# Six-row seeding drone

**Who and why**
- Rice growers with small, wet fields where a tractor sinks. They want seed in rows, not broadcast.
- The product is a farm drone with a six-row seeding kit. Each is built to order for one grower; 40 a year.

**Sowing**
- Six rows at 250 mm, resettable in the workshop down to 200 mm.
- Carries 18 kg of paddy seed, 3 kg a row.
- Up to 60 kg/ha at 2.5 m/s. At 250 mm rows, hills of about ten grains lie no more than 0.2 m apart.
- Seed is released at least 1.6 m below the rotors, so the wash does not scatter it.
- Catching a field bank in forward flight must not bring the drone down.

**Size, mass and flight**
- At most 3.1 m wide and 3.1 m long in flight, and 1.2 m tall on the ground.
- Folds by hand, without tools, for a trailer 1.8 m wide.
- At most 65 kg with battery, without seed.
- At least 7 minutes in the air per battery at full load.

**Must fit**
- The grower's packs: 52 V, 30 Ah, 312 × 156 × 240 mm, 11.5 kg, with handle and blade plug. One person changes them without tools.
- Two spinning-disc spray heads (18 mm spigot, M4 cross screw) stay on the drone between seasons.

**Environment**
- Rain, mud, seed dust, sun and hose washing; 0 to 40 °C.

**Cost and maker**
- Parts and labour at most €12,000, without battery.
- The maker is a small machining and sheet-metal shop. It has no equipment for carbon fibre, and two fitters do all assembly.

The designer's answer:

## What the numbers ask for

At 60 kg/ha and 250 mm rows, each metre of row takes 1.5 g. At 2.5 m/s that is 3.75 g/s a row.

I budget 50 kg without seed. My piece-by-piece estimate is nearer 57 kg, so I size the rotors for 75 kg in the air, or 184 N each. The structural case is 300 N of thrust on every rotor.

## Getting seed below the wash and still landing

| Question | Chosen | Alternative | Why it loses |
|---|---|---|---|
| Low release | tubes that swing up | fixed tubes and long legs | with outlets 1.6 m below the rotors and feet lower still, it stands over 1.6 m; the limit is 1.2 m |
| Seed store | a hopper per row | one bin with sloping hoses | the outer row is 625 mm aside; at 45° it needs 625 mm of fall, and only about 0.5 m lies between frame and tube heads |
| Rotors | four of 1,230 mm | six of 1,000 mm | same disc area, but at 1.05 m spacing they span 3.1 m, the whole limit, with two more arms and motors to pay for |
| Structure | aluminium | carbon tube | it saves about 0.5 kg on four arm tubes, but the shop cannot work it |

The six drop tubes hang from one shaft and form a comb. Their tips are about 1.89 m below the rotors and 0.98 m below the skids.

## Rotors and arms

A hover at 75 kg needs 11.9 N m at 1,660 rpm. The direct-drive motors give 13.3 N m rated and 20 peak. Full thrust is 4 × 300 = 1,200 N against 736 N of weight, a ratio of 1.6. Two 6002 bearings carry each rotor. No reducer is needed.

The arm tube is 40 × 1.5 mm. Where it leaves its socket, 526 mm from the rotor, the stress is 300 × 526 / 1,683 mm³ = 94 MPa. The cable slots lie further out and run along the stress. The section there sees about 71 MPa nominal, with a local rise still to be tested.

Each arm turns 120° in a fork. A sleeve on an M48 × 2 thread then slides over the fork's tips and locks it. It has no play-prone latch and needs no tool, but it takes 11 turns an arm. The rear arms sit 103 mm higher at the root, so they fold above the front ones. The front arms rise 7°, which brings all four motors to nearly one height.

At a front seat the arm's moment is 300 N × 0.745 m = 224 N m. Two plates 83 mm apart take it as 2.7 kN each. Two 5 mm pins bear on 3 mm plate at 2,700 / 30 = 90 MPa, a third of the plate's 276 MPa yield, so the fit does not depend on screw friction.

## Ten grains at a time

The roller is 50 mm across with two rings of 14 cells, half a pitch apart. A cell holds 0.48 cm³, or 0.27 g at 0.57 kg/L. Hills fall 0.27 / 1.5 = 0.18 m apart. One ring of 14 double cells would give 0.36 m.

A turn gives 7.7 g, so sowing needs 29 rpm. A 37 mm gearmotor drives the roller through 20 and 46 teeth, giving 1.5 N m. A brush strikes off the surplus and a light beam in the outlet watches the flow.

## A comb that gives way

The level comb needs about 11 N m, 8 of it for the tubes. A self-locking 500 N actuator with 75 mm stroke pulls on a 53 mm crank. At both ends of travel the lever is 37.5 mm, which gives 19 N m. A lift takes 5 s.

The cranks turn freely on the shaft and lift it by two dogs. Two torsion springs hold the comb on the dogs with 4 N m when it is down. The tubes' own weight helps a little, so about 3 N at the tips starts it rearward; holding it level takes 17 N. With a dead actuator the drone has to land while creeping forward, so that the ground drags the comb back. Straight down, the tips stand 27 mm ahead of the shaft and would press the comb onto its dogs. It could topple there with its rotors turning, so the flight controller itself must creep forward in every landing unless the actuator reports the comb up; that routine isn't in the model yet, and the speed is to be tested.

## Making 40 a year

Moulds pay only for pieces used four or more times a drone. Fittings with crossing bores are printed.

| Pieces | Material | Process and what it asks |
|---|---|---|
| Deck, belly plate, roof | 6061-T6 | laser; pin holes reamed together with the arm seats |
| Rails, risers, cross beams | 6063-T6 box | saw and drill; spacers inside stop bolts crushing them |
| Arm seats, motor saddles | 6061-T6 | mill; one constant section, with the front seats' backs faced at 7° |
| Forks, tongues | 7075-T6 | turn, then mill |
| Arm tubes, beams, skids | 6061-T6 tube | saw; only the arm tubes are slotted and drilled |
| Speed-controller housings | A356 | investment cast, as heat sinks |
| Hoppers, lids | ASA | mould; 2 mm walls with draft |
| Funnels, meter housings, pods | PA6-GF30 | mould; bearing seats bored after |
| Leg fittings, tube heads, canopy | PA12 | powder print |
| Rollers | acetal | mill a ring of cells from each end |
| Nose cover | ABS | vacuum form |

The housing sheds 47 W from 0.04 m² in the wash, about 26 K of rise at 45 W/m²K.

## Power and leads

The pack slides down onto a blade socket and is held by two thumb screws. Two bus bars behind the nose cover feed the rotors' four pairs of leads. These run through the rails and pass between the pivot bushes in the arm folds; loops in the rails give the front pairs slack. The kit has its own 12 V, 20 A converter for a 14.6 A worst case.

The rotor motors' stators and magnet rings, the speed controllers, blades, actuator, gearmotors and radars are bought.

## Building and servicing it

1. Bolt up the frame, ream the pin holes, anodise, then rebuild with the same seats, closing the flight controller and cable hub in under the roof.
2. Fit the nose and the seeder controller, then the landing gear.
3. Build each arm complete and pin it in its fork.
4. Strap the row units to two 30 mm beams and hang the beams from the legs.
5. Slide the comb's shaft through its middle bushes, add the heads from its ends, and clamp the tubes from below.
6. Fit blades and battery last.

To change a drop tube, the fitter slackens the tie rod's clips, draws the rod out sideways and frees the tube's screw in its head. The meter cover comes off by hand once its screws are out.

## Check against the brief

| Target | Verdict |
|---|---|
| Six rows, 250 to 200 mm | met by sliding the units; at 200 mm the outer funnels must be turned round or hoppers touch, and the middle lids miss the magnets that hold them open, so the canopy needs a second pair |
| 18 kg of seed | lift met; volume not yet shown: hoppers 20 mm lower would hold 4.8 L a row, or 2.7 kg at 0.57 kg/L; the top 112 × 236 × 20 mm³ = 0.53 L brings that to 5.3 L and 3.0 kg, with so little to spare that a litre of paddy must be weighed before the moulds are made, and the hoppers enlarged if it comes under 0.57 kg; the middle lids open past the frame with 2 mm to spare, and would strike it by about 3.5 mm if it stood 20 mm lower |
| 60 kg/ha at 2.5 m/s | 29 rpm by calculation; to be tested with seed |
| Hills within 0.2 m | 0.18 m at 250 mm rows; to be tested |
| Release 1.6 m below rotors | met, about 1.89 m |
| Catching a bank | to be tested; it yields rearward only |
| 3.1 m in flight | met, 2.80 m wide and 2.70 m long |
| 1.2 m on the ground | met, 1.05 m |
| Folds by hand to 1.8 m | met, about 1.5 m |
| 65 kg | about 57 kg estimated; to be weighed |
| 7 minutes | 30 Ah × 0.85 / 190 A = 8 min; to be tested |
| Battery and spray heads | sizes met: the 312 × 156 mm pack has a bay of 314 × 160 mm, the 18 mm spigots have 18.2 mm bores and M4 cross screws; the pack's screw ears and blade pattern are assumed and must be checked on a grower's pack before release |
| Rain, dust, washing, 0 to 40 °C | to be tested; gaskets, felts and drains are provided |
| €12,000 | not costed; aluminium stock, four arms and printed fittings serve it, ten injection moulds weigh against it; prices, and two fitters' hours for 40 a year, must be worked out before release |

Weak spots, which stay open:
- Full hoppers last 13 minutes at 60 kg/ha, longer than one battery.
- Four rotors leave no reserve if a motor fails. It then falls, so the flight controller must keep it inside the field, below 5 m and at no more than 5 m/s. A fall from 5 m takes 1.0 s and carries it 5 m onward; three rotors still pulling may throw it further, so the pilot keeps everyone 30 m away.
- The raised comb is only about 0.1 m off the ground.
- The stop button sits under the frame's rear edge, and the rear propeller discs are 336 mm apart. It is for work with the rotors still, not for reaching past turning blades. For those, the handset delivered with the drone needs a guarded stop, which halts all four rotors through the flight controller; the handset is still missing from the parts.

To the buyer: the creeping landing, the flight limits and the handset's stop must work before a drone is released. We still have to ask you whether four rotors within these limits will do, or more are needed, and whether your landing places are clear to 0.1 m.

design.py (build123d, millimetres) builds the pieces and their assembly, and ends with product, the parts list, where each made piece names the folder of its shop programs. Part 1 of 6:

FILE: design.py
"""Four-rotor farm drone with a six-row seeding kit. z is up from the tips of the drop tubes; the nose points to -y."""

import functools
import math
from typing import NamedTuple

from build123d import *


# ---------------------------------------------------------------- general
SIDES = (-1, 1)
X, Y, Z = Vector(1, 0, 0), Vector(0, 1, 0), Vector(0, 0, 1)
UP = (Align.CENTER, Align.CENTER, Align.MIN)
CLEAR = {3: 3.4, 4: 4.5, 5: 5.5, 8: 8.5}  # clearance holes
PITCH = {3: 0.5, 4: 0.7, 5: 0.8, 6: 1, 8: 1.25, 12: 1, 16: 1.5}
PILOT = {2.9: 2.3, 3.5: 2.8, 4.2: 3.3}  # for thread-forming screws
LEAD_IN = 0.5
GLUE_GAP = 0.15  # a side, round drawn tube
DRAFT = 1.0
ROOT_R, KNEE_BLEND = 1.5, 0.7  # in mouldings: the round where two walls meet, and how far a bend's blend runs along each wall
SPLIT = 0.25  # each half of a clamp stands this far off its middle
DRAIN_D = 5  # rain and wash water leave the nose and the hanging controller housings at their lowest points

# ---------------------------------------------------------------- centre frame
PLATE = 3
RAIL_W, RAIL_H, RISER_H, BOX_WALL, BOX_R = 25, 80, 120, 1.5, 2
BAY_X = 172
RAIL_X = BAY_X + RAIL_W / 2
FRAME_FRONT, FRAME_REAR = -326, 300
RAIL_Z = 1662  # high enough for the middle lids to open past the belly plate
BELLY_Z, DECK_Z = RAIL_Z - PLATE, RAIL_Z + RAIL_H
RISER_Z = DECK_Z + PLATE
ROOF_Z = RISER_Z + RISER_H
RISER_FRONT, BAY_FRONT = 150, 165
CROSS_Y = (-133, FRAME_REAR - RAIL_W / 2)
CROSS_BOLT_X = 110
FRONT_W, FRONT_H, NUT_WAY_D = 20, 30, 13  # the front beam lies under both rails and carries nose and battery socket
FRONT_Y = FRAME_FRONT + FRONT_W / 2
LEG_Y, SOCKET_BOLT = 230, 25
SHORT_BOLT_Y = (-60, 100)
REAR_BOLT_Y, STUD_L, CORNER_STUD_L = 288, 235, 227
SPACER_D, SPACER_WALL, SPACER_SHORT = 8, 1, 0.2  # the plates grip the hollow sections first and then stop on these
LIMITER_D, LIMITER_WALL, WIDE_WASHER = 10, 2, (5.3, 15, 1.2)  # metal sleeves take the bolts' pull through the leg sockets; washers DIN 9021
DUCT_Y, DUCT_D, DUCT_DROP, RISE_Y, RISE_D = 192, 30, 6, 181, 21  # cable ways in rails and risers
RAIL_WINDOW_Y = (-DUCT_Y, -90, 20, 140)
DECK_WAY_X, DECK_WAY_Y, DECK_WAY_D = 148, 185, 17
GROMMET_WALL, GROMMET_LIP, GROMMET_T = 1.5, 1.2, 1
LOOM_WAY, LOOM_WAY_AT = (18, 40, 5), (RAIL_X - 2, 16)

# ---------------------------------------------------------------- arms
SEAT_X, SEAT_Y, ARM_HEADING, FRONT_RISE = 238, 231, 43, 7
SADDLE_L, SADDLE_W, SADDLE_H = 45, 60, 26
SADDLE_BOLT_Y = 24.5
SADDLE_BOLTS = [(i * 13, j * SADDLE_BOLT_Y) for i in SIDES for j in SIDES]
SEAT_RELIEF_W, SEAT_RELIEF_R, SEAT_THREAD = 36, 11, 22
CAP_SCREW_Y = SADDLE_BOLT_Y
SHEAR_PIN, SHEAR_PIN_DEPTH = (5, 12), 11  # two between each seat and its plate: 2.7 kN at full thrust bears on the plate with 90 MPa
DOWEL_D, DOWEL_L = 4, 10
ARM_D, ARM_WALL, ARM_L = 40, 1.5, 682
FOLD = 120
FORK_D, FORK_BORE, FORK_SLOT, FORK_CORNER = 50, 24, 30.4, 6.5
FORK_FLOOR, FORK_NECK, FORK_BACK, FORK_STEP, FORK_TIP = -34.6, -41, 47, 50, 70
FORK_END = FORK_NECK - SADDLE_L
LOCK_D, LOCK_PITCH, LOCK_TRAVEL = 48, 2, 22  # thread M48 x 2
TONGUE_T, TONGUE_W, TONGUE_SLOT, TONGUE_BORE, TONGUE_FLARE = 30.2, 30, 14, 18, 7
TONGUE_CLEVIS, TONGUE_ROUND, TONGUE_SOCKET, TONGUE_END = 32, 79.5, 84, 156
COLLAR_D, COLLAR_L, RELIEF_D, RELIEF_L, THREAD_FROM = 53, 6, 45, 4, 73
CUFF_D, CUFF_FLATS, ROOT_BOLT_X, ROOT_BOLT_HOLE = 46, 44, 143, 5.1  # the tube is bonded 72 deep; a bolt across its neutral plane clocks and locks it
SLEEVE_D, SLEEVE_L, SLEEVE_PLAIN = 55, 50, 24
PIVOT_D, PIVOT_L, PIVOT_SPIGOT = 12, 13.5, 3.5  # each bush is let into the tongue's ear and takes the shear; its screw only keeps it in
# two sprung jaws snap behind the tongue of a folded arm and hold it with about 15 N m; 4 N m shuts them, at 1 % strain
JAW_R, JAW_W, JAW_T, JAW_ROOT, JAW_BARB, JAW_HOLD, JAW_LEAD, JAW_BEND, JAW_FOOT, JAW_SCREW_Z = 50, 12, 6, -17, 1.2, 60, 30, 2.5, 5, 14
PELLET_D, PELLET_X = 4, 78.5  # a nylon pellet in the thread brakes the sleeve's last two turns
TUBE_OVER, TUBE_WAY, TUBE_WAY_X = 25, (36, 16), (-252, -104)  # narrow slots along the stress, from the rotor axis

# ---------------------------------------------------------------- rotors (heights from the arm's axis)
CARRIER_D, CARRIER_FLANGE, CARRIER_HUB, CARRIER_WAIST = 72, 8, 46, 28
ROTOR_BEARING = (15, 32, 9)  # 6002
BEARING_Z = (30, 65)
STATOR_D, STATOR_BORE, STATOR_Z, STATOR_H, STATOR_SLOTS = 111, 42, 54, 20, 24
MAGNET_D, MAGNET_BORE, MAGNETS = 122, 112, 28
BELL_D, BELL_Z, BELL_TOP, BELL_WEB, BELL_HUB_D, BELL_HUB_T, BELL_BOSS = 126, 53, 83, 3, 60, 8, 19.5
VENTS, VENT_D, VENT_R = 10, 18, 44
SHAFT_END, SHAFT_HEAD_D, SHAFT_HEAD_H, CIRCLIP_D, CIRCLIP_T = 27, 22, 3, 14.3, 1  # DIN 471, 15 mm
DISC_D, DISC_T = 165, 4
HUB_SCREWS = [(i * 22, j * 8) for i in SIDES for j in SIDES]
PROP_D, BLADE_PIVOT, BLADE_FOLD = 1230, 72, 100
ROOT_W, ROOT_T, ROOT_L, WASHER_D, WASHER_T = 34, 14, 56, 20, 2
SHOULDER_D, SHOULDER_L, SHOULDER_THREAD, BLADE_NIP = 10, 30, 13, 0.35  # ISO 7379, up to 0.25 longer: the blade turns on the ground shoulder, and the nut stops on it with the washers nipped
M8_WASHER = (8.4, 16, 1.6)
CLAMP_W, CLAMP_FLOOR, CLAMP_POCKET = 40, 4, (88, 30, 6)
CLAMP_GAP = ROOT_T + 2 * WASHER_T
CLAMP_WING = SHOULDER_L + BLADE_NIP - CLAMP_GAP - DISC_T
CLAMP_STOP = BLADE_PIVOT - (ROOT_W / 2 - CLAMP_W / 2 * math.cos(math.radians(BLADE_FOLD))) / math.sin(math.radians(BLADE_FOLD))
CLAMP_Z = BELL_TOP + DISC_T
# from the pivot, chord, thickness, pitch angle, sweep back, rise
BLADE_ROWS = [(46, 30, 11, 0, 0, 0), (95, 58, 11, 14, 5, 3), (150, 88, 9, 20, 12, 6), (220, 92, 8, 18, 13, 9), (320, 80, 7, 14, 10, 13),
              (420, 62, 5, 11, 7, 16), (505, 46, 4, 9, 7, 16), (PROP_D / 2 - BLADE_PIVOT, 28, 2, 8, 14, 15)]
ROTOR_ANGLES, ROTOR_HANDS = (149, 16, 113, 17), (1, -1, -1, 1)  # front left, front right, rear left, rear right
BLADE_LAGS = (8, -8, 0, 0, -3, 3, -18, 18)

POD_D, POD_WALL, POD_LUG_R, POD_LUGS = 152, 2.2, 79.5, (0, 135, 225)
CAP_KNEE, CAP_H, CAP_FLOOR_D = 21, 35, 130
COLLAR_KNEE, COLLAR_H, COLLAR_TOP_D, PAD_W, PAD_H, PAD_OUT = 36, 50, 136, 52, 32, 79
ESC_FROM, ESC_TO, ESC_W, ESC_H, ESC_CORNER, ESC_WALL, ESC_DRAFT = -275, -80, 76, 58, 17, 2, 1.5
ESC_LUGS = [(x, j * 42) for x in (-235, -105) for j in SIDES]
ESC_SIZE, ESC_X, ESC_SCREW, ESC_PLUG = (96, 56, 28), -178, 40, (6, 36, 20)
LAMP_SIZE = (6, 20, 48)
STEM_D, STEM_BORE, STEM_L, STEM_FLANGE, STEM_FLANGE_D = 26, 18, 112, 4, 64
SPRAY_D, SPRAY_L, SPRAY_NECK_L, SPRAY_DISC_D, SPRAY_SCREW = 54, 66, 34, 76, 12

# ---------------------------------------------------------------- nose, battery and avionics
NOSE_Z, PANEL_T, NOSE_WALL, NOSE_SHEET = 1668, 3, 1.9, 3
NOSE_RIM, NOSE_CHIN = (430, -70, 46), 150  # width, lower and upper edge; half the width at the lower edge
# height, width, lower and upper edge of the inside
NOSE_WINGS = [(0, 398, -39, 39), (43, 390, -35, 35)]
NOSE_CENTRE = [(0, 292, -62, 37), (41, 280, -57, 33), (68, 198, -46, 9)]
NOSE_SCREWS = [(i * 208, j * 25) for i in SIDES for j in SIDES]
BAR_SIZE, BAR_OFFSET, BAR_TAB_W, BAR_TAB_END, BAR_BLOCK_X, BAR_LIFT = (254, 15, 5), 22, 24, 9, 68, 11  # 75 mm2 each way from the post
FEED_X, ARM_STUD_X, LUG_SPLAY = 50, (88, 118), 25  # one stud and one lug to a lead
ARM_LUG, FEED_LUG = (2, 7, 30), (0.8, 4, 22)  # thickness of the palm, diameter of the barrel, length from the stud
CONE_WASHER = {6: (6.4, 14, 1.5), 8: (8.4, 18, 2)}  # DIN 6796, drawn flat as they are when tight
CONVERTER_Y, KIT_CONVERTER, PILOT_CONVERTER, CONVERTER_FOOT = -44, (70, (110, 28, 26)), (-47, (60, 28, 22)), 7  # x and size
BATTERY_SIZE, BATTERY_Y, BATTERY_Z, BATTERY_CHAMFER = (312, 156, 240), -226, 1560, 22
CRADLE_T, CRADLE_W, CRADLE_L, CRADLE_R, CRADLE_FOOT_R = 2, 314, 110, 3, 12
LUG_T, LUG_HOLE_D, CLINCH_HOLE = 8, 7, 6.4  # the pack's ears float on their screws, so that the plug alone places it
HANDLE_WELL, HANDLE_W, HANDLE_T, HANDLE_RISE, BATTERY_LEAD_IN = (120, 90, 30), 24, 14, 16, 8
# the pack's plug slides down on the socket: first two guide pins, then three blades a pole, last the signal pins
SOCKET_W, SOCKET_H, PLUG_GAP, PLUG_H, DOME_D, DOME_TOP = 100, 32, 0.5, 24.5, 46, 51
POST_X, POST_Y, POST_D, POST_BOSS_D, POST_STUD, SIGNAL_BOSS_D = 23, 5, 16, 20, 18, 10
KNIFE_SIZE, KNIFE_PITCH, CONTACT_T, CONTACT_NIP, CONTACT_H = (3, 14, 20), 10, 0.8, 0.15, 22.5
GUIDE_X, GUIDE_D, GUIDE_L, SIGNAL_D, SIGNAL_L = 44, 6, 26, 1.5, 10
AVIONICS_Y, PILOT_X, PILOT_SIZE, HUB_X, HUB_SIZE = 228, -62, (110, 70, 34), 62, (90, 64, 24)
CANOPY_WALL, MAST_H, CANOPY_SCREWS = 2, 56, [(i * 158, AVIONICS_Y + j * 45) for i in SIDES for j in SIDES]
CANOPY_SLOT = (4.6, 3.6)  # its screws stand in slots, which take up the scatter of the print's length
TOP_RADAR_D, TOP_RADAR_H, RADAR_SCREW_R, ANTENNA_X = 100, 104, 28, 112
WHIP_AT, WHIP_L = (135, 260), 170  # the radio link's aerials hang behind the middle hoppers
LOW_RADAR_D, LOW_RADAR_L, LOW_RADAR_AT, BRACKET_T = 104, 118, (42, -47), 9  # its centre from the upper cross tube
RADAR_PLUG_AT, RADAR_PLUG_L = (-19, -21), 50

# ---------------------------------------------------------------- landing gear
LEG_D, LEG_WALL, LEG_X, LEG_SPLAY, LEG_BEND_R = 25, 1.5, 234, 12, 100
SKID_D, SKID_Z, SKID_GAP = 30, 1000, 14
LEG_FOOT, LEG_HEAD_GAP, LEG_SCREW = SKID_Z - 12, 10, 20
LEG_KNEE = BELLY_Z - (LEG_X - RAIL_X) / math.tan(math.radians(LEG_SPLAY))
LEG_UPPER = (BELLY_Z - LEG_KNEE) / math.cos(math.radians(LEG_SPLAY)) - LEG_HEAD_GAP
FITTING_D, SOCKET_FLANGE, SOCKET_L = 33, 8, 52
TOE_L = 90  # the skids run on forward, so that it stands while only the rear arms are folded
BRACE_D, BRACE_WALL, BRACE_GAP, TEE_H = 16, 1, 17, 26
BRACES = [(-LEG_Y, 1045), (-LEG_Y, 1252), (LEG_Y, 1182)]
UPPER_BRACE_Z = 1537
UPPER_BRACE_X = LEG_X - (UPPER_BRACE_Z - LEG_KNEE) * math.tan(math.radians(LEG_SPLAY))

# ---------------------------------------------------------------- beams
BEAM_D, BEAM_WALL, BEAM_L, BEAM_Y, BEAM_Z = 30, 1.5, 1240, 92, 1387
STRAP_T, STRAP_RING, STRAP_FOOT, STRAP_SCREW, STRAP_L = 8, 4, 5, 26, 64
LEG_CLAMP_W, LEG_CLAMP_T, LEG_CLAMP_L, LEG_CLAMP_Z, LEG_CLAMP_SCREW, LEG_CLAMP_PITCH = 50, 17, 48, 1304, 19, 17
CHEEK_T, CHEEK_X, CHEEK_END = 8, LEG_X - LEG_CLAMP_SCREW, LEG_Y - LEG_CLAMP_T

# ---------------------------------------------------------------- row units (hopper heights from the beams' axis)
ROW_PITCH, ROWS = 250, 6  # straps, heads and clips can be slackened and slid for 200 to 250; that setting is drawn fixed
METER_SHIFT, FUNNEL_SHIFT = 42, 29
METER_WAYS, FUNNEL_WAYS = (1, -1, 1, -1, 1, -1), (-1, -1, 1, -1, 1, 1)  # which way round each row's meter and funnel stand
HOPPER_W, HOPPER_L, HOPPER_TOP, HOPPER_KNEE, HOPPER_WALL, HOPPER_R, HOPPER_DRAFT = 116, 240, 192, 72, 2, 8, 0.6
FUNNEL_W, FUNNEL_L, FUNNEL_TOP, FUNNEL_KNEE, FUNNEL_NECK, FUNNEL_END, FUNNEL_WALL = 114, 152, 42, -31, -94, -106, 2.4
SKIRT_END, SKIRT_WALL, SKIRT_SCREW_Z, SKIRT_SCREW_X = 15, 4, 22, (-37, -15, 15, 37)
SPIGOT_W, SPIGOT_L, SPIGOT_WALL = 52, 36.6, 3.6
SADDLE_X, BOSS_D, RIB_T = 26, 9, 3
BACK_RIB, STRAP_INSERT, SKIRT_INSERT = 10, (4, 8), (3, 4)  # a rib behind each saddle; heat-set inserts
SCREW_PAD_W, SCREW_PAD_T = 7, 4  # inner pads that give the small screws their depth
PANEL_SIZE, PANEL_Z, PANEL_DEPTH = (22, 66), 140, 0.6
LID_H, LID_EDGE, LID_BEVEL, HINGE_Y, HINGE_X, HINGE_T, HINGE_PIN = 8, 5, 3, 130, 30, 3, (3, 70)
CATCH_Y, CATCH_MAGNET = -125, (8, 3)
STAY_MAGNET, STAY_RISE = (8, 3), 2.1  # in the canopy: they hold the middle lids open by their catch magnets, with about 5 N

# the meter lies in its own plane: x from the drop tube, y up from the roller, z along the roller toward the cover
ROLLER_Z, ROLLER_D, ROLLER_L = 1248, 50, 36
FLUTES, FLUTE_D, FLUTE_R, FLUTE_L = 14, 8, 24.5, 17  # a ring of cells from each end, half a pitch apart; a cell holds about ten grains
CHAMBER_W, METER_WALL, METER_DRAFT, SHROUD_R = 37, 3, 0.6, 26.5
METER_TOP, METER_ROOF, METER_END, CHUTE_X = 45, 28, -74, 17
METER_BACK = -CHAMBER_W / 2 - METER_WALL
GEAR_ROOM, GEAR_RIM_T, MOTOR_PLATE_T = -38, 2.5, 4
TIE_SCREWS, TIE_BOSS_D = [(22, 6), (22, -44), (-42, -44.5), (-73, 20)], 9.5
LOCATORS, LOCATOR_L = [(21.5, -19), (-73, 6)], 5  # pegs of the cover and dowels of the motor plate stand in these
LOCATOR_SLIDE = 0.8  # the first is a slot toward the second, and takes up the scatter of the shrinkage
BEARING_CAP_D, BEARING_CAP_T, BEARING_CAP_SCREW_R = 37, 3, 14
MODULE, PINION_TEETH, GEAR_TEETH, GEAR_W, GEAR_Z, BACKLASH, MESH_ANGLE = 1, 20, 46, 6, -34, 0.1, -14
GEAR_CENTRES = MODULE * (PINION_TEETH + GEAR_TEETH) / 2
PINION_AT = (GEAR_CENTRES * math.cos(math.radians(MESH_ANGLE)) - METER_SHIFT, GEAR_CENTRES * math.sin(math.radians(MESH_ANGLE)))
METER_BEARING, FELT_T = (8, 16, 5), 2  # 688
JOURNAL_Z = CHAMBER_W / 2 + FELT_T
SPINDLE_D, SPINDLE_FLAT, GEAR_FLAT, SPINDLE_END, CLIP_D, CLIP_T = 10, 4.2, 3.2, -36.5, 6, 0.7
GEARMOTOR_D, GEARMOTOR_L, GEARMOTOR_HOLES, GEARMOTOR_PILOT, GEARMOTOR_SHAFT, GEARMOTOR_FLAT = 37, 70, 31, 12, 6, 2.5  # 37 mm gearmotor face
CAN_D, CAN_L, CAN_WALL, CAN_SCREW, CAN_FLANGE, CAN_WAY, CAN_WAY_D = 47, 78, 2, 28, 4, 66, 10
BRUSH_SCREW, BRUSH_W = (-8.5, 23), 9  # its hard back stands a grain's length off the roller
NECK_SCREW_Y, OUTLET_SCREW_X, OUTLET_SCREW_Y = 39, 9, -68
OUTLET_Z, OUTLET_SIZE, OUTLET_NECK, THROAT, SOCKET_DEPTH = 1162, (52, 50), (30, 42), (20, 31), 12
SEAL_T, SEAL_SQUEEZE = 5, 1.6

# ---------------------------------------------------------------- comb
DROP_W, DROP_L, DROP_R, DROP_WALL = 16, 32, 7.5, 1
GUARD_Z, GUARD_H, GUARD_WEB, GUARD_OUT = (245, 585, 785, 985), 22, 2, 7
FOLD_Y, FOLD_Z, FOLD_SQUARE, FOLD_WALL, FOLD_CORNER, FOLD_L, COMB_FOLD = 27, 1135, 10, 1.5, 2, 1324, 90
TUBE_PLAY, PRINT_PLAY = 0.3, 0.4  # holes that slide along tube as drawn: cut, and printed
HEAD_SEAT, HEAD_DEPTH, HEAD_LUG_W = 8, 25, 47.6
ROD_D, ROD_Z, ROD_L, CLIP_H, THIN_WALL = 10, 475, 1300, 22, 1
BUSH_D, BUSH_L, BUSH_FLANGE_D, BUSH_FLANGE_T, HANGER_T = 17, 12.2, 21, 2, 4
# the cranks turn freely on the shaft and lift the comb by two dogs; a knock at the tips swings it back against two springs
CRANK_T, PIN_D, CRANK_PIN_L = 8, 6, 68
DOG_R, DOG_D, DOG_L, DOG_ANGLE, DOG_PLAY = 32, 8, 70, 45, 0.4
DRIVE_HUB_D, DRIVE_HUB_L, DRIVE_HUB_BORE, DRIVE_HUB_GRIP = 24, 57, 16, 30
COIL_WIRE, COIL_R, COIL_PITCH, COIL_TURNS, COIL_PRELOAD, COIL_LEGS = 3.5, 15, 3.7, 12, 90, (55, 31)  # 2 N m each when the comb is down, 4 when it is level
STROKE, RAM_SHUT, CLEVIS_W = 75, 180, 20  # the actuator's stroke, and its length from pin to pin when drawn in
CLEVIS_GAP = CHEEK_T + 0.6  # the clevis swings freely on plate at its upper limit, 0.35 over
CRANK_R = STROKE / 2 / math.sin(math.radians(COMB_FOLD / 2))
RAM_Y, RAM_EYE = FOLD_Y + CRANK_R * math.cos(math.radians(COMB_FOLD / 2)), FOLD_Z - STROKE / 2
RAM_TOP = RAM_EYE + RAM_SHUT + STROKE
TRUNK_Y, TRUNK_Z, TIE_X = BEAM_Y + 19, BEAM_Z + 10, (290, 470)  # the rows' leads lie behind the rear beam
RAM_MOTOR_D, RAM_TUBE_D, RAM_ROD_D, RAM_CASE_L = 32, 26, 12, 130

# ---------------------------------------------------------------- seeder controller
CASE_SIZE, CASE_Y, CASE_WALL, CASE_ROOF = (188, 100, 46), 245, 2.5, 3
GASKET_T, GASKET_W, GASKET_GAP, PIP_D = 3, 4, 2, 5
BOARD_SIZE, BOARD_DROP = (164, 76, 1.6), 11
BOARD_HOLES = [(i * 78, j * 33) for i in SIDES for j in SIDES] + [(0, -33), (0, 33)]
CASE_SCREWS = [(i * 101, j * 20) for i in SIDES for j in SIDES]
CASE_LID_SCREWS = [(i * 89, j * 45) for i in SIDES for j in SIDES]
PLUG_X, PLUG_Y, PORT_DROP = [18 * k for k in range(-4, 5)], -14, 33
PORT_THREAD, PORT_OUT, PORT_IN, PORT_NUT, ELBOW_OUT, ELBOW_L = 12, 13, 12, (12, 16, 3), 29, 26  # M12 x 1 circular connectors, IEC 61076-2
ROW_SLOTS, FOLD_SLOT, SUPPLY_SLOT, BUS_SLOT = (0, 1, 2, 6, 7, 8), 3, 4, 5
STOP_X, STOP_THREAD, STOP_L, STOP_PLUG_Y, STOP_LUGS = 45, 16, 24, 16, [(x, 0) for x in (-3.75, -1.25, 1.25, 3.75)]
LED_X, LED_Y, LIGHT_PIPE_D = 71, 20, 3


# ================================================================ features that many pieces share
class Bore(NamedTuple):
    """A drilled hole. thread: its tapped depth; fit: it is reamed."""
    at: tuple
    along: tuple
    d: float
    depth: float
    thread: float = 0
    fit: bool = False


def tan(degrees):
    return math.tan(math.radians(degrees))


def polar(radius, degrees):
    return radius * math.cos(math.radians(degrees)), radius * math.sin(math.radians(degrees))


def peg(at, along, d, length, mode=Mode.ADD, draft=0):
    """A round boss or hole that starts at a point; with draft it narrows on its way."""
    with Locations(Plane(at, z_dir=along)):
        if draft:
            Cone(d / 2, d / 2 - length * tan(draft), length, align=UP, mode=mode)
        else:
            Cylinder(d / 2, length, align=UP, mode=mode)


def block(xs, ys, zs, mode=Mode.ADD):
    with Locations((sum(xs) / 2, sum(ys) / 2, sum(zs) / 2)):
        Box(abs(xs[1] - xs[0]), abs(ys[1] - ys[0]), abs(zs[1] - zs[0]), mode=mode)


def drill(bores):
    """Threads are plain at the major diameter; the tapping drill goes on below them."""
    for bore in bores:
        if bore.thread and bore.thread < bore.depth:
            peg(bore.at, bore.along, round(bore.d - PITCH[bore.d], 1), bore.depth, Mode.SUBTRACT)
        peg(bore.at, bore.along, bore.d, bore.thread or bore.depth, Mode.SUBTRACT)


def draw(corners, mode=Mode.ADD):
    """A closed outline in the open sketch; a third number rounds that corner."""
    with BuildSketch() as shape:
        Polygon(*[c[:2] for c in corners], align=None)
        for x, y, radius in (c for c in corners if len(c) > 2):
            fillet(shape.vertices().sort_by_distance((x, y, 0))[0], radius)
    face = shape.sketch.face()
    add(face if face.normal_at().Z > 0 else -face, mode=mode)


def outline(corners, plane=Plane.XY):
    with BuildSketch(plane) as shape:
        draw(corners)
    return shape.sketch


def mirrored(half):
    """The corners of an outline that is symmetric about x = 0."""
    return [*half, *[(-c[0], *c[1:]) for c in reversed(half)]]


def rounded(z, width, length, radius, x=0, y=0):
    with BuildSketch(Plane.XY.offset(z)) as shape:
        with Locations((x, y)):
            RectangleRounded(width, length, radius)
    return shape.sketch


def two_rounds(first, big, second, small, z=0):
    """Two circles and the tangents between them."""
    span = Vector(second) - Vector(first)
    heading, lean = math.degrees(math.atan2(span.Y, span.X)), math.degrees(math.asin((big - small) / span.length))
    a = [Vector(first) + Vector(polar(big, heading + 180 + k * (90 + lean))) for k in (-1, 0, 1)]
    b = [Vector(second) + Vector(polar(small, heading + k * (90 - lean))) for k in (-1, 0, 1)]
    with BuildSketch(Plane.XY.offset(z)) as shape:
        with BuildLine():
            ThreePointArc(*a)
            Line(a[2], b[0])
            ThreePointArc(*b)
            Line(b[2], a[0])
        make_face()
    return shape.sketch


def oval(z, grow):
    """The drop tube's section, grown all round."""
    return rounded(z, DROP_W + 2 * grow, DROP_L + 2 * grow, DROP_R + grow)


def shell(rows, mode=Mode.ADD):
    loft([rounded(*row) for row in rows], ruled=True, mode=mode)


def blended_shell(rows, knee):
    """A shell whose walls run through the bend at one row in a curve."""
    def toward(row):
        share = KNEE_BLEND / math.hypot(row[0] - rows[knee][0], (row[2] - rows[knee][2]) / 2)
        return [a + (b - a) * share for a, b in zip(rows[knee], row)]

    above, below = toward(rows[knee - 1]), toward(rows[knee + 1])
    middle = [(a + 2 * k + b) / 4 for a, k, b in zip(above, rows[knee], below)]
    with BuildPart() as body:
        shell([*rows[:knee], above])
        loft([rounded(*row) for row in (above, middle, below)])
        shell([below, *rows[knee + 1:]])
    return body.part


def edges_at(edges, z):
    """The edges that lie flat at that height."""
    return edges.filter_by(lambda edge: all(abs((edge @ k).Z - z) < 0.01 for k in (0, 0.5, 1)))


def turned(profile, mode=Mode.ADD):
    """A solid of revolution about z from corners (radius, z)."""
    revolve(outline(profile, Plane.XZ), Axis.Z, mode=mode)


def turned_x(profile, mode=Mode.ADD):
    """A solid of revolution about x from corners (radius, x)."""
    revolve(outline([(x, r) for r, x in profile]), Axis.X, mode=mode)


def round_tube(d, wall, length, bores=()):
    with BuildPart() as tube:
        with BuildSketch(Plane.YZ):
            Circle(d / 2)
            Circle(d / 2 - wall, mode=Mode.SUBTRACT)
        extrude(amount=length / 2, both=True)
        drill(bores)
    return tube.part


def box_tube(plane, width, height, span, bores=(), wall=BOX_WALL, radius=BOX_R):
    with BuildPart() as tube:
        with BuildSketch(plane.offset(span[0])):
            RectangleRounded(width, height, radius)
            RectangleRounded(width - 2 * wall, height - 2 * wall, radius - wall, mode=Mode.SUBTRACT)
        extrude(amount=span[1] - span[0])
        drill(bores)
    return tube.part


def plate(flat, thickness, bores=()):
    with BuildPart() as piece:
        extrude(flat, thickness)
        drill(bores)
    return piece.part


def round_holes(points, d):
    with Locations(*points):
        Circle(d / 2, mode=Mode.SUBTRACT)


def tapped_through(points, d, thickness):
    return [Bore((x, y, thickness), -Z, d, thickness, thickness) for x, y in points]


def reamed_through(points, d, thickness):
    return [Bore((x, y, thickness), -Z, d, thickness, fit=True) for x, y in points]


def pinch_ears(centre, way, across, size, screw_d=3.5, slit=80):
    """Two ears and a slit on a collar; a screw along `across` draws them shut. size: from the bore's middle to the screw, height, width."""
    reach, height, width = size
    with Locations(Plane(centre, x_dir=way, z_dir=across)):
        with Locations(((reach + 5) / 2, 0, 0)):
            Box(reach + 5, height, width)
        with Locations(((reach + 6) / 2, 0, width / 2 - 4.6)):
            Box(reach + 6, slit, 1.2, mode=Mode.SUBTRACT)
    seat = Vector(centre) + way * reach + across * (width / 2)
    peg(seat, -across, screw_d + 0.4, 4.6, Mode.SUBTRACT)
    peg(seat, -across, PILOT[screw_d], width, Mode.SUBTRACT)


def pinch_screw(centre, way, across, size):
    return Plane(Vector(centre) + way * size[0] + across * (size[2] / 2), z_dir=across).location


# ================================================================ centre frame
def seat_point(along, across):
    """A point on the right rear arm seat, in plan."""
    (ax, ay), (bx, by) = polar(along, ARM_HEADING), polar(across, ARM_HEADING + 90)
    return SEAT_X + ax + bx, SEAT_Y + ay + by


def both_sides(points):
    return [(i * x, y) for x, y in points for i in SIDES]


EDGE_X = BAY_X + RAIL_W + 4
EAR = [(EDGE_X, 148, 20), (*seat_point(26, -35), 6), (*seat_point(26, 35), 6)]
REAR_EDGE = [*EAR, (EDGE_X, FRAME_REAR, 4)]
FRONT_EDGE = [(EDGE_X, FRAME_FRONT, 3), (EDGE_X, -FRAME_REAR, 10), *[(x, -y, r) for x, y, r in reversed(EAR)]]
REAR_SEAT_BOLTS = both_sides([seat_point(*p) for p in SADDLE_BOLTS])
FRONT_SEAT_BOLTS = [(x, -y) for x, y in REAR_SEAT_BOLTS]
FRONT_LEG_BOLTS = both_sides([(RAIL_X, -LEG_Y + j * SOCKET_BOLT) for j in SIDES])
REAR_LEG_BOLTS = [(x, -y) for x, y in FRONT_LEG_BOLTS]
CORNER_BOLTS = both_sides([(RAIL_X, REAR_BOLT_Y)])
STUDS = CORNER_BOLTS + REAR_LEG_BOLTS
RAIL_BOLTS = both_sides([(RAIL_X, y) for y in SHORT_BOLT_Y] + [(CROSS_BOLT_X, y) for y in CROSS_Y])
FRONT_BOLTS, FRONT_CORNERS = both_sides([(CROSS_BOLT_X, FRONT_Y)]), both_sides([(RAIL_X, FRONT_Y)])
REAR_PINS = both_sides([seat_point(0, j * SADDLE_BOLT_Y) for j in SIDES])
FRONT_PINS = [(x, -y) for x, y in REAR_PINS]
BATTERY_SCREWS = both_sides([(RAIL_X, -LEG_Y)])
WHIPS = both_sides([WHIP_AT])
PILOT_SCREWS = [(PILOT_X + i * 45, AVIONICS_Y + j * (PILOT_SIZE[1] / 2 + 5)) for i in SIDES for j in SIDES]
HUB_FEET = [(HUB_X + i * 35, AVIONICS_Y + i * (HUB_SIZE[1] / 2 + 5)) for i in SIDES]
KIT_WAY = (10, BAY_FRONT + 13)
DECK_WAYS = [*both_sides([(RAIL_X, RISE_Y), (DECK_WAY_X, DECK_WAY_Y)]), KIT_WAY]
DECK_BORES = (tapped_through(PILOT_SCREWS + HUB_FEET, 3, PLATE) + reamed_through(FRONT_PINS + REAR_PINS, SHEAR_PIN[0], PLATE)
              + [Bore((x, y, PLATE), -Z, CLINCH_HOLE, PLATE) for x, y in BATTERY_SCREWS])
BELLY_BORES = tapped_through([(x, CASE_Y + y) for x, y in CASE_SCREWS], 3, PLATE) + tapped_through(WHIPS, 6, PLATE) + reamed_through(FRONT_PINS, SHEAR_PIN[0], PLATE)
ROOF_BORES = tapped_through(CANOPY_SCREWS, 3, PLATE) + reamed_through(REAR_PINS, SHEAR_PIN[0], PLATE)


def window(half_width, y0, y1, radius=6):
    draw(mirrored([(half_width, y0, radius), (half_width, y1, radius)]), Mode.SUBTRACT)


def deck_flat():
    with BuildSketch() as flat:
        draw(mirrored([(BAY_X, CROSS_Y[0] - RAIL_W / 2, 2), (BAY_X, FRAME_FRONT, 3), *FRONT_EDGE, *REAR_EDGE]))
        window(BAY_X, CROSS_Y[0] + RAIL_W / 2, BAY_FRONT - 4, 3)  # the middle hoppers are filled through here
        round_holes(FRONT_SEAT_BOLTS + REAR_SEAT_BOLTS + FRONT_LEG_BOLTS + RAIL_BOLTS + FRONT_CORNERS + STUDS, CLEAR[5])
        round_holes(DECK_WAYS, DECK_WAY_D)
    return flat.sketch


def make_deck():
    return plate(deck_flat(), PLATE, DECK_BORES)


def belly_flat():
    with BuildSketch() as flat:
        draw(mirrored([*FRONT_EDGE, REAR_EDGE[-1]]))
        window(BAY_X, FRAME_FRONT + FRONT_W, CROSS_Y[0] - RAIL_W / 2, 3)
        window(BAY_X, CROSS_Y[0] + RAIL_W / 2, CASE_Y - 34, 3)
        window(45, CASE_Y - 20, CASE_Y + 20)
        round_holes(FRONT_SEAT_BOLTS + FRONT_LEG_BOLTS + RAIL_BOLTS + FRONT_BOLTS + FRONT_CORNERS + STUDS, CLEAR[5])
    return flat.sketch


def make_belly_plate():
    return plate(belly_flat(), PLATE, BELLY_BORES)


def roof_flat():
    with BuildSketch() as flat:
        draw(mirrored([(BAY_X, BAY_FRONT, 2), (BAY_X, 148, 3), (EDGE_X, 148, 6), *REAR_EDGE[1:]]))
        window(142, BAY_FRONT + 18, FRAME_REAR - 22, 15)
        round_holes(REAR_SEAT_BOLTS + STUDS, CLEAR[5])
    return flat.sketch


def make_roof():
    return plate(roof_flat(), PLATE, ROOF_BORES)


def upright(x, y, d, height=RAIL_H):
    return Bore((x, y, height / 2), -Z, d, height)


ALONG_Y = Plane((0, 0, 0), x_dir=-X, z_dir=Y)
SPACER_HOLE = SPACER_D + 0.2
REAR_HOLES = [(LEG_Y - SOCKET_BOLT, SPACER_HOLE), (LEG_Y + SOCKET_BOLT, SPACER_HOLE), (REAR_BOLT_Y, SPACER_HOLE), (RISE_Y, RISE_D)]
RAIL_BORES = ([upright(0, y, d) for y, d in REAR_HOLES] + [upright(0, y, SPACER_HOLE) for y in (FRONT_Y, -LEG_Y - SOCKET_BOLT, -LEG_Y + SOCKET_BOLT, *SHORT_BOLT_Y)]
              + [Bore((RAIL_W / 2, y, -DUCT_DROP), -X, DUCT_D, RAIL_W) for y in RAIL_WINDOW_Y] + [Bore((0, -LEG_Y, RAIL_H / 2), -Z, 10, 4)])  # the last is for the battery's nut
RISER_BORES = [upright(0, y, d, RISER_H) for y, d in REAR_HOLES] + [Bore((RAIL_W / 2, DUCT_Y, 0), -X, DUCT_D, RAIL_W)]
CROSS_BORES = [upright(i * CROSS_BOLT_X, 0, SPACER_HOLE) for i in SIDES]
PANEL_SCREWS = both_sides([(160, -16), (160, -32), (30, -16)])
FRONT_BORES = ([Bore((x, 0, FRONT_H / 2), -Z, CLEAR[5], 4) for x, y in FRONT_BOLTS + FRONT_CORNERS]
               + [Bore((x, 0, -FRONT_H / 2), Z, NUT_WAY_D, 4) for x, y in FRONT_BOLTS + FRONT_CORNERS]  # the nuts pass and bear on the upper wall
               + [Bore((x, -FRONT_W / 2, NOSE_Z + y - BELLY_Z + FRONT_H / 2), Y, PILOT[4.2], 4) for x, y in PANEL_SCREWS])


def make_rail():
    return box_tube(ALONG_Y, RAIL_W, RAIL_H, (FRAME_FRONT, FRAME_REAR), RAIL_BORES)


def make_riser():
    return box_tube(ALONG_Y, RAIL_W, RISER_H, (RISER_FRONT, FRAME_REAR), RISER_BORES)


def make_cross_beam():
    return box_tube(Plane.YZ, RAIL_W, RAIL_H, (-BAY_X, BAY_X), CROSS_BORES)


def make_rail_spacer():
    return round_tube(SPACER_D, SPACER_WALL, RAIL_H - SPACER_SHORT)


def make_riser_spacer():
    return round_tube(SPACER_D, SPACER_WALL, RISER_H - SPACER_SHORT)


def make_front_beam():
    return box_tube(Plane.YZ, FRONT_W, FRONT_H, (-BAY_X - RAIL_W, BAY_X + RAIL_W), FRONT_BORES)


# ---------------------------------------------------------------- half clamps: the bore lies along x, the back faces -z
def half_clamp_section(width, height, bore, relief=False):
    with BuildSketch() as section:
        draw(mirrored([(width / 2, -height, 2), (width / 2, -SPLIT)]))
        Circle(bore / 2, mode=Mode.SUBTRACT)
        if relief:
            draw(mirrored([(SEAT_RELIEF_W / 2, -height - 1), (SEAT_RELIEF_W / 2, -SADDLE_H, SEAT_RELIEF_R)]), Mode.SUBTRACT)
    return section.sketch


def seat_bores(height, rise):
    """The bolts stand upright in the frame, whatever the arm's rise. Two pass this half and draw the other; two from the other side end in it."""
    down, bores = -Z.rotate(Axis.Y, rise), []
    for x, y in SADDLE_BOLTS:
        above = x * tan(rise) - SPLIT + 1
        start = Vector(x, y, above).rotate(Axis.Y, rise)
        bores.append(Bore(start, down, CLEAR[5], height + above) if x > 0 else Bore(start, down, 5, SEAT_THREAD + 4, SEAT_THREAD))
    return bores


def seat_back_bores(height, rise):
    """For the shear pins, from the face that lies on the plate; and for the arm's catch, in both flanks so that one seat serves a left or a right arm."""
    return ([Bore(Vector(0, j * SADDLE_BOLT_Y, -height).rotate(Axis.Y, rise), Z.rotate(Axis.Y, rise), SHEAR_PIN[0], SHEAR_PIN_DEPTH, fit=True) for j in SIDES]
            + [Bore((0, j * SADDLE_W / 2, -JAW_SCREW_Z), -Y * j, 4, 12, 9) for j in SIDES])


DOWEL_BORE = Bore((0, 0, -SADDLE_H), Z, DOWEL_D + 0.1, SADDLE_H - ARM_D / 2 + 0.5)
SADDLE_BORES = ([Bore((x, y, -SADDLE_H), Z, CLEAR[5], SADDLE_H) for x, y in SADDLE_BOLTS]
                + [Bore((0, j * CAP_SCREW_Y, -SADDLE_H), Z, 4, 17, 13) for j in SIDES] + [DOWEL_BORE])
LEG_CLAMP_BORES = [Bore((k * LEG_CLAMP_PITCH, j * LEG_CLAMP_SCREW, -LEG_CLAMP_T), Z, CLEAR[4], LEG_CLAMP_T) for k in (-1, 0, 1) for j in SIDES]
FRONT_SEAT_H = 46


def make_rear_seat():
    with BuildPart() as seat:
        extrude(Plane.YZ * half_clamp_section(SADDLE_W, RISER_H / 2, ARM_D, True), SADDLE_L / 2, both=True)
        drill([*seat_bores(RISER_H / 2, 0), *seat_back_bores(RISER_H / 2, 0), DOWEL_BORE])
    return seat.part


def make_front_seat():
    with BuildPart() as seat:
        extrude(Plane.YZ * half_clamp_section(SADDLE_W, FRONT_SEAT_H, ARM_D, True), SADDLE_L / 2, both=True)
        split(bisect_by=Plane.XY.rotated((0, FRONT_RISE, 0)).offset(-RAIL_H / 2), keep=Keep.TOP)
        drill([*seat_bores(RAIL_H / 2, FRONT_RISE), *seat_back_bores(RAIL_H / 2, FRONT_RISE), DOWEL_BORE])
    return seat.part


def make_motor_saddle():
    with BuildPart() as saddle:
        extrude(Plane.YZ * half_clamp_section(SADDLE_W, SADDLE_H, ARM_D), SADDLE_L / 2, both=True)
        drill(SADDLE_BORES)
    return saddle.part


def make_leg_clamp():
    with BuildPart() as clamp:
        extrude(Plane.YZ * half_clamp_section(LEG_CLAMP_W, LEG_CLAMP_T, LEG_D), LEG_CLAMP_L / 2, both=True)
        drill(LEG_CLAMP_BORES)
    return clamp.part


# ================================================================ nose: z points forward, y up
CONVERTER_SCREWS = [(x + i * (size[0] / 2 + CONVERTER_FOOT), CONVERTER_Y) for x, size in (KIT_CONVERTER, PILOT_CONVERTER) for i in SIDES]
SOCKET_SCREWS, BLOCKS, POSTS = both_sides([(42, 0), (42, 18)]), both_sides([(BAR_BLOCK_X, POST_Y)]), both_sides([(POST_X, POST_Y)])
PANEL_BORES = tapped_through(NOSE_SCREWS + CONVERTER_SCREWS, 3, PANEL_T)
NOSE_DRAIN = Bore((0, NOSE_CENTRE[0][2] - NOSE_WALL, NOSE_WALL + DRAIN_D), Y, DRAIN_D, 2 * NOSE_WALL)
NOSE_BORES = [Bore((x, y, NOSE_WALL + 1), -Z, CLEAR[3], NOSE_WALL + 1) for x, y in NOSE_SCREWS] + [NOSE_DRAIN]
BAR_STUDS = both_sides([(x, BAR_OFFSET) for x in (FEED_X, *ARM_STUD_X)])
BAR_SCREWS = both_sides([(BAR_BLOCK_X, BAR_OFFSET)])
BAR_BORES = reamed_through(BAR_STUDS, 6, BAR_SIZE[2]) + [Bore((x, y, BAR_SIZE[2]), -Z, 4, BAR_SIZE[2]) for x, y in BAR_SCREWS]
NOSE_STOP = (3.2, 7, GASKET_GAP)  # the cover stops on these with its gasket squeezed by a third


def nose_edge(top):
    width, low, high = NOSE_RIM
    return mirrored([(NOSE_CHIN, low, 6), (NOSE_CHIN + 10, -high, 6), (width / 2, -high, 5), (width / 2, top, 5)])


def nose_panel_flat():
    with BuildSketch() as flat:
        draw(nose_edge(NOSE_RIM[2] - 2))
        with Locations(*both_sides([LOOM_WAY_AT])):
            RectangleRounded(*LOOM_WAY, mode=Mode.SUBTRACT)  # the looms enter the rails here
        round_holes(PANEL_SCREWS + SOCKET_SCREWS + BLOCKS, CLEAR[4])
        round_holes(POSTS, POST_BOSS_D + 0.4)
        round_holes([(0, POST_Y)], SIGNAL_BOSS_D + 0.4)
    return flat.sketch


def make_nose_panel():
    return plate(nose_panel_flat(), PANEL_T, PANEL_BORES)


def nose_form(rows):
    """One of the two bodies that the nose cover is drawn over."""
    with BuildPart() as form:
        shell([(z, width, high - low, 4, 0, (low + high) / 2) for z, width, low, high in rows])
    return form.part


def nose_rim():
    return outline(nose_edge(NOSE_RIM[2]))


def nose_gasket_flat():
    with BuildSketch() as flat:
        draw(nose_edge(NOSE_RIM[2] - 2))
        for z, width, low, high in (NOSE_WINGS[0], NOSE_CENTRE[0]):
            add(rounded(z, width, high - low, 4, 0, (low + high) / 2), mode=Mode.SUBTRACT)
        round_holes(NOSE_SCREWS, NOSE_STOP[1] + 0.2)
    return flat.sketch


def make_nose_gasket():
    return plate(nose_gasket_flat(), GASKET_T)


def make_nose_cover():
    forms = [nose_form(rows) for rows in (NOSE_WINGS, NOSE_CENTRE)]
    skins = [offset(form, NOSE_WALL) for form in forms]
    with BuildPart() as cover:
        add(skins)
        split(bisect_by=Plane.XY, keep=Keep.TOP)
        extrude(nose_rim(), NOSE_WALL)
        add(forms, mode=Mode.SUBTRACT)
        drill(NOSE_BORES)
    return cover.part


def bus_bar_flat():
    """The origin lies between the socket's posts; a tab reaches one of them."""
    low, high, half = BAR_OFFSET - BAR_SIZE[1] / 2, BAR_OFFSET + BAR_SIZE[1] / 2, BAR_SIZE[0] / 2
    left, right = POST_X - BAR_TAB_W / 2, POST_X + BAR_TAB_W / 2
    with BuildSketch() as flat:
        draw([(-half, high, 3), (-half, low, 3), (left, low, 4), (left, -BAR_TAB_END, 6), (right, -BAR_TAB_END, 6), (right, low, 4), (half, low, 3), (half, high, 3)])
        round_holes([(POST_X, 0)], CLEAR[8])
    return flat.sketch


def make_bus_bar():
    return plate(bus_bar_flat(), BAR_SIZE[2], BAR_BORES)


def make_cable_lug(palm, barrel, length):
    """For an M6 stud; the lead leaves toward +x."""
    with BuildPart() as lug:
        with BuildSketch():
            SlotCenterPoint((3, 0), (8, 0), 12)
            Circle(6.4 / 2, mode=Mode.SUBTRACT)
        extrude(amount=palm)
        peg((10, 0, barrel / 2 + 0.2), X, barrel, length - 10)
    return lug.part


def make_bus_block():
    """It is screwed from behind the panel, so that no screw of the frame lies open beside the bars."""
    with BuildPart() as insulator:
        extrude(rounded(0, 18, 2 * BAR_OFFSET + BAR_SIZE[1], 3), BAR_LIFT)
        peg((0, 0, BAR_LIFT), Z, 12, 3)
        peg((0, 0, 0), Z, PILOT[4.2], BAR_LIFT, Mode.SUBTRACT)
        for j in SIDES:
            peg((0, j * BAR_OFFSET, 2), Z, PILOT[3.5], BAR_LIFT, Mode.SUBTRACT)
    return insulator.part


def finned_case(size, feet, fins):
    """A bought electronic unit with cooling fins and screw feet."""
    length, width, height = size
    with BuildPart() as case:
        extrude(rounded(0, length, width, 4), height)
        if fins:
            with Locations((0, 0, height)), GridLocations(length / (fins + 1), 1, fins, 1):
                Box(length / (fins + 1) / 2, width, 12, mode=Mode.SUBTRACT)
        for x, y in feet:
            extrude(rounded(0, 16, 16, 4, x, y), 3)
            peg((x, y, 0), Z, CLEAR[3], 3, Mode.SUBTRACT)
    return case.part


def make_converter(size):
    return finned_case(size, both_sides([(size[0] / 2 + CONVERTER_FOOT, 0)]), size[0] // 9)


def make_flight_controller():
    return finned_case(PILOT_SIZE, [(x - PILOT_X, y - AVIONICS_Y) for x, y in PILOT_SCREWS], 13)


def make_cable_hub():
    with BuildPart() as hub:
        add(finned_case(HUB_SIZE, [(x - HUB_X, y - AVIONICS_Y) for x, y in HUB_FEET], 0))
        with Locations((0, 0, HUB_SIZE[2])), GridLocations(20, 30, 4, 2):
            Cylinder(7, 6, align=UP)  # keyed sockets
    return hub.part


# ================================================================ battery bay
CRADLE_H = RISER_Z - BATTERY_Z
CRADLE_FLANGE = BAY_X + RAIL_W
CRADLE_HOLES = [(y - BATTERY_Y) for y in (-LEG_Y - SOCKET_BOLT, -LEG_Y, -LEG_Y + SOCKET_BOLT)]
CRADLE_WINDOWS, CRADLE_WINDOW_R, CRADLE_HOLE_D = ((240, 70), (120, 70)), 15, 6


def make_battery_cradle():
    """A hat of sheet; the battery stands on z = 0."""
    half, t = CRADLE_W / 2, CRADLE_T
    section = mirrored([(half + t, -t, CRADLE_FOOT_R + t), (half + t, CRADLE_H, CRADLE_R), (CRADLE_FLANGE, CRADLE_H), (CRADLE_FLANGE, CRADLE_H + t),
                        (half, CRADLE_H + t, CRADLE_R + t), (half, 0, CRADLE_FOOT_R)])
    with BuildPart() as cradle:
        extrude(outline(section, Plane.XZ), CRADLE_L / 2, both=True)
        extrude(rounded(-t, *CRADLE_WINDOWS[0], CRADLE_WINDOW_R), t, mode=Mode.SUBTRACT)
        with BuildSketch(Plane.YZ):
            with Locations((0, CRADLE_H / 2)):
                RectangleRounded(*reversed(CRADLE_WINDOWS[1]), CRADLE_WINDOW_R)
        extrude(amount=half + t, both=True, mode=Mode.SUBTRACT)
        drill([Bore((i * RAIL_X, y, CRADLE_H), Z, CRADLE_HOLE_D, t) for i in SIDES for y in CRADLE_HOLES])
    return cradle.part

def battery_guard_room(grow):
    width, depth, height = BATTERY_SIZE
    return (width / 2 - 38, width / 2 + grow), (-depth / 2 - grow, depth / 2 + grow), (height - 38, height + grow)


def make_battery():
    width, depth, height = BATTERY_SIZE
    with BuildPart() as pack:
        extrude(outline(mirrored([(width / 2 - BATTERY_CHAMFER, 0), (width / 2, BATTERY_CHAMFER), (width / 2, height)]), Plane.XZ), depth / 2, both=True)
        chamfer(pack.edges().filter_by(Axis.Z), 5)
        side = mirrored([(depth / 2 - BATTERY_LEAD_IN, 0), (depth / 2 + 1, BATTERY_LEAD_IN + 1), (depth / 2 + 1, height)])
        extrude(outline(side, Plane.YZ), width, both=True, mode=Mode.INTERSECT)  # its foot finds the bay
        length, across, deep = HANDLE_WELL
        extrude(rounded(height, length, across, 12), -deep, mode=Mode.SUBTRACT)
        top, reach = height + HANDLE_RISE, length / 2 + HANDLE_T
        bow = mirrored([(length / 2 - 2, top - HANDLE_T), (length / 2, height), (reach + 6, height), (reach, top, 12)])
        extrude(outline(bow, Plane.XZ), HANDLE_W / 2, both=True)  # the handle stands over the centre of mass
        for j in SIDES:
            block((-width / 2, width / 2), (j * (depth / 2 - 2), j * depth / 2), (height - 32, height - 29), Mode.SUBTRACT)
            for x in (-118, -76, -36, 36, 76, 118):
                block((x - 13, x + 13), (j * depth / 2, j * (depth / 2 - 2)), (16, height - 44), Mode.SUBTRACT)
        block((-58, 58), (-depth / 2, 3 - depth / 2), (height - 22, height - 8), Mode.SUBTRACT)  # name panel
        block((-6, 6), (-depth / 2, 1 - depth / 2), (11, 50), Mode.SUBTRACT)
        for z in (17, 26, 35, 44):
            peg((0, -depth / 2, z), Y, 7, 3, Mode.SUBTRACT)  # charge lamps
        for i in SIDES:
            xs, ys, zs = battery_guard_room(0)
            block((i * xs[0], i * xs[1]), ys, zs, Mode.SUBTRACT)
            y, z = -LEG_Y - BATTERY_Y, CRADLE_H + CRADLE_T
            block((i * (width / 2 - 2), i * (RAIL_X + 10)), (y - 15, y + 15), (z, z + LUG_T))
            peg((i * RAIL_X, y, z), Z, LUG_HOLE_D, LUG_T, Mode.SUBTRACT)
    return pack.part


def make_battery_guard():
    xs, ys, zs = battery_guard_room(1.5)
    with BuildPart() as guard:
        block((0, xs[1] - xs[0]), ys, (0, zs[1] - zs[0]))
        chamfer([e for e in guard.edges() if e.center().X > xs[1] - xs[0] - 0.1], 5)
    return guard.part


KNIVES = both_sides([(POST_X + k * KNIFE_PITCH, 0) for k in (-1, 0, 1)])
SIGNAL_PINS = both_sides([(3, j * 4) for j in SIDES])
POST_Z, POST_FACE = NOSE_Z + POST_Y - RAIL_Z, -FRONT_W / 2 - PANEL_T - BAR_LIFT
SOCKET_THREADS = [Bore((x, -FRONT_W / 2, NOSE_Z + y - RAIL_Z), Y, 4, 10) for x, y in SOCKET_SCREWS]


def make_socket_pole():
    """Three blades that stand up from the socket, and a post that passes through the nose panel."""
    thick, wide, high = KNIFE_SIZE
    half, top = KNIFE_PITCH + thick / 2, SOCKET_H + high
    with BuildPart() as pole:
        peg((0, -1, POST_Z), -Y, POST_D, -1 - POST_FACE)
        peg((0, POST_FACE, POST_Z), -Y, 8, POST_STUD)
        block((-half, half), (-wide / 2, -1), (POST_Z, SOCKET_H - 2))
        block((-half, half), (-wide / 2, wide / 2), (SOCKET_H - 8, SOCKET_H - 2))
        for k in (-1, 0, 1):
            knife = mirrored([(thick / 2, SOCKET_H - 2), (thick / 2, top - 4), (0.5, top)])
            extrude(outline(knife, Plane((k * KNIFE_PITCH, 0, 0), x_dir=X, z_dir=-Y)), wide / 2, both=True)
    return pole.part


def make_battery_socket():
    """It stands on the belly plate over the front beam, and is screwed to the back of the nose panel."""
    pole = make_socket_pole()
    with BuildPart() as socket:
        extrude(rounded(0, SOCKET_W, FRONT_W, 2), SOCKET_H)
        peg((0, -FRONT_W / 2, POST_Z), -Y, SIGNAL_BOSS_D, PANEL_T + 5)
        for i in SIDES:
            peg((i * POST_X, -FRONT_W / 2, POST_Z), -Y, POST_BOSS_D, PANEL_T + BAR_LIFT - 1)
            peg((i * GUIDE_X, 0, SOCKET_H), Z, GUIDE_D, GUIDE_L - 5)
            peg((i * GUIDE_X, 0, SOCKET_H + GUIDE_L - 5), Z, GUIDE_D, 5, draft=25)
        for x, y in SIGNAL_PINS:
            peg((x, y, SOCKET_H), Z, SIGNAL_D, SIGNAL_L)
        drill(SOCKET_THREADS)
        with Locations(*both_sides([(POST_X, 0)])):
            add(pole, mode=Mode.SUBTRACT)
    return socket.part


def make_battery_plug():
    """It stands out from the pack's front wall, with the pack's switch in the dome above it."""
    wall, front, dome = BATTERY_Y - BATTERY_SIZE[1] / 2 - FRONT_Y, 1 - FRONT_W / 2, DOME_TOP - DOME_D / 2
    with BuildPart() as plug:
        block((-SOCKET_W / 2, SOCKET_W / 2), (front, wall), (0, PLUG_H))
        peg((0, wall, dome), -Y, DOME_D, wall - front - 3)
        peg((0, front + 3, dome + 10), -Y, 20, 2.5)
        peg((0, front + 0.5, dome + 10), Y, 13, 1.5, Mode.SUBTRACT)
        with Locations(*KNIVES):
            Box(KNIFE_PITCH - 2, KNIFE_SIZE[1] + 0.6, CONTACT_H, align=UP, mode=Mode.SUBTRACT)
        for i in SIDES:
            peg((i * GUIDE_X, 0, 0), Z, GUIDE_D + 0.4, PLUG_H, Mode.SUBTRACT)
            peg((i * GUIDE_X, 0, 0), Z, GUIDE_D + 3.6, 2, Mode.SUBTRACT, 45)
        for x, y in SIGNAL_PINS:
            peg((x, y, 0), Z, SIGNAL_D + 0.1, SIGNAL_L, Mode.SUBTRACT)
    return plug.part


def make_battery_contact():
    """A sprung fork that grips one blade on both faces."""
    waist, t = KNIFE_SIZE[0] / 2 - CONTACT_NIP, CONTACT_T
    with BuildPart() as contact:
        fork = mirrored([(2.5, CONTACT_H - t), (waist, 6), (2.6, 1.5), (2.6 + t, 1.5), (waist + t, 6), (2.5 + t, CONTACT_H)])
        extrude(outline(fork, Plane.XZ), KNIFE_SIZE[1] / 2, both=True)
    return contact.part


# ================================================================ canopy and radars
RADAR_SCREWS = [polar(RADAR_SCREW_R, 90 + 120 * k) for k in range(3)]
MAST_ROWS = [(0, 150, 100, 20), (22, 122, 98, 32), (MAST_H, 96, 96, 47)]
STAY_Z = BEAM_Z + HOPPER_TOP + HINGE_Y - CATCH_Y - ROOF_Z - PLATE
STAYS = [(i * (ROW_PITCH / 2 - METER_SHIFT + FUNNEL_SHIFT), BAY_FRONT - AVIONICS_Y - 0.5 - CANOPY_WALL - STAY_RISE, STAY_Z) for i in SIDES]


def make_canopy():
    """It lies on the roof at z = 0; its skirts shut the avionics bay at front and rear."""
    front, rear, w = BAY_FRONT - AVIONICS_Y - 0.5, FRAME_REAR - AVIONICS_Y + 0.5, CANOPY_WALL
    with BuildPart() as canopy:
        block((2.5 - BAY_X, BAY_X - 2.5), (front - w, rear + w), (0.5 - RISER_H - PLATE, w))
        chamfer(canopy.edges().filter_by(Axis.X).group_by(Axis.Z)[-1], 1.5)
        block((-BAY_X, BAY_X), (front, rear), (-RISER_H - PLATE, 0), Mode.SUBTRACT)
        shell(MAST_ROWS)
        shell([(min(z, MAST_H - 4), a - 2.4 * w, b - 2 * w, r - w) for z, a, b, r in MAST_ROWS], Mode.SUBTRACT)
        drill([Bore((x, y, MAST_H), -Z, CLEAR[4], 4) for x, y in RADAR_SCREWS] + [Bore((0, 0, MAST_H), -Z, 14, 4)])
        with BuildSketch():
            with Locations(*[(x, y - AVIONICS_Y) for x, y in CANOPY_SCREWS]):
                SlotOverall(*CANOPY_SLOT)
        extrude(amount=w, mode=Mode.SUBTRACT)
        drill([Bore((i * ANTENNA_X, y, 0), Z, d, w) for i in SIDES for y, d in ((0, CLEAR[4]), (14, 7))])
        for x, y, z in STAYS:
            peg((x, y + STAY_RISE, z), -Y, STAY_MAGNET[0] + 8, STAY_RISE, draft=45)
            peg((x, y, z), Y, STAY_MAGNET[0] + 0.2, STAY_MAGNET[1], Mode.SUBTRACT)
    return canopy.part


def make_top_radar():
    r = TOP_RADAR_D / 2
    with BuildPart() as radar:
        seam = TOP_RADAR_H - 9
        turned([(0, 0), (r, 0), (r - 2, seam - 1), (r - 3, seam - 1), (r - 3, seam), (r - 1.5, seam), (r - 1.5, TOP_RADAR_H, 5), (0, TOP_RADAR_H)])
        drill([Bore((x, y, 0), Z, 4, 10) for x, y in RADAR_SCREWS])
    return radar.part


def make_antenna():
    with BuildPart() as antenna:
        turned([(0, 0), (23, 0), (21, 20, 8), (0, 20)])
        drill([Bore((0, 0, 0), Z, 4, 10)])
    return antenna.part


def make_link_aerial():
    """It hangs from z = 0; its lead comes up through the threaded stud."""
    with BuildPart() as aerial:
        turned([(0, 6), (3, 6), (3, 0), (7, 0), (7, -24), (5, -32), (4, -WHIP_L, 3), (0, -WHIP_L)])
    return aerial.part
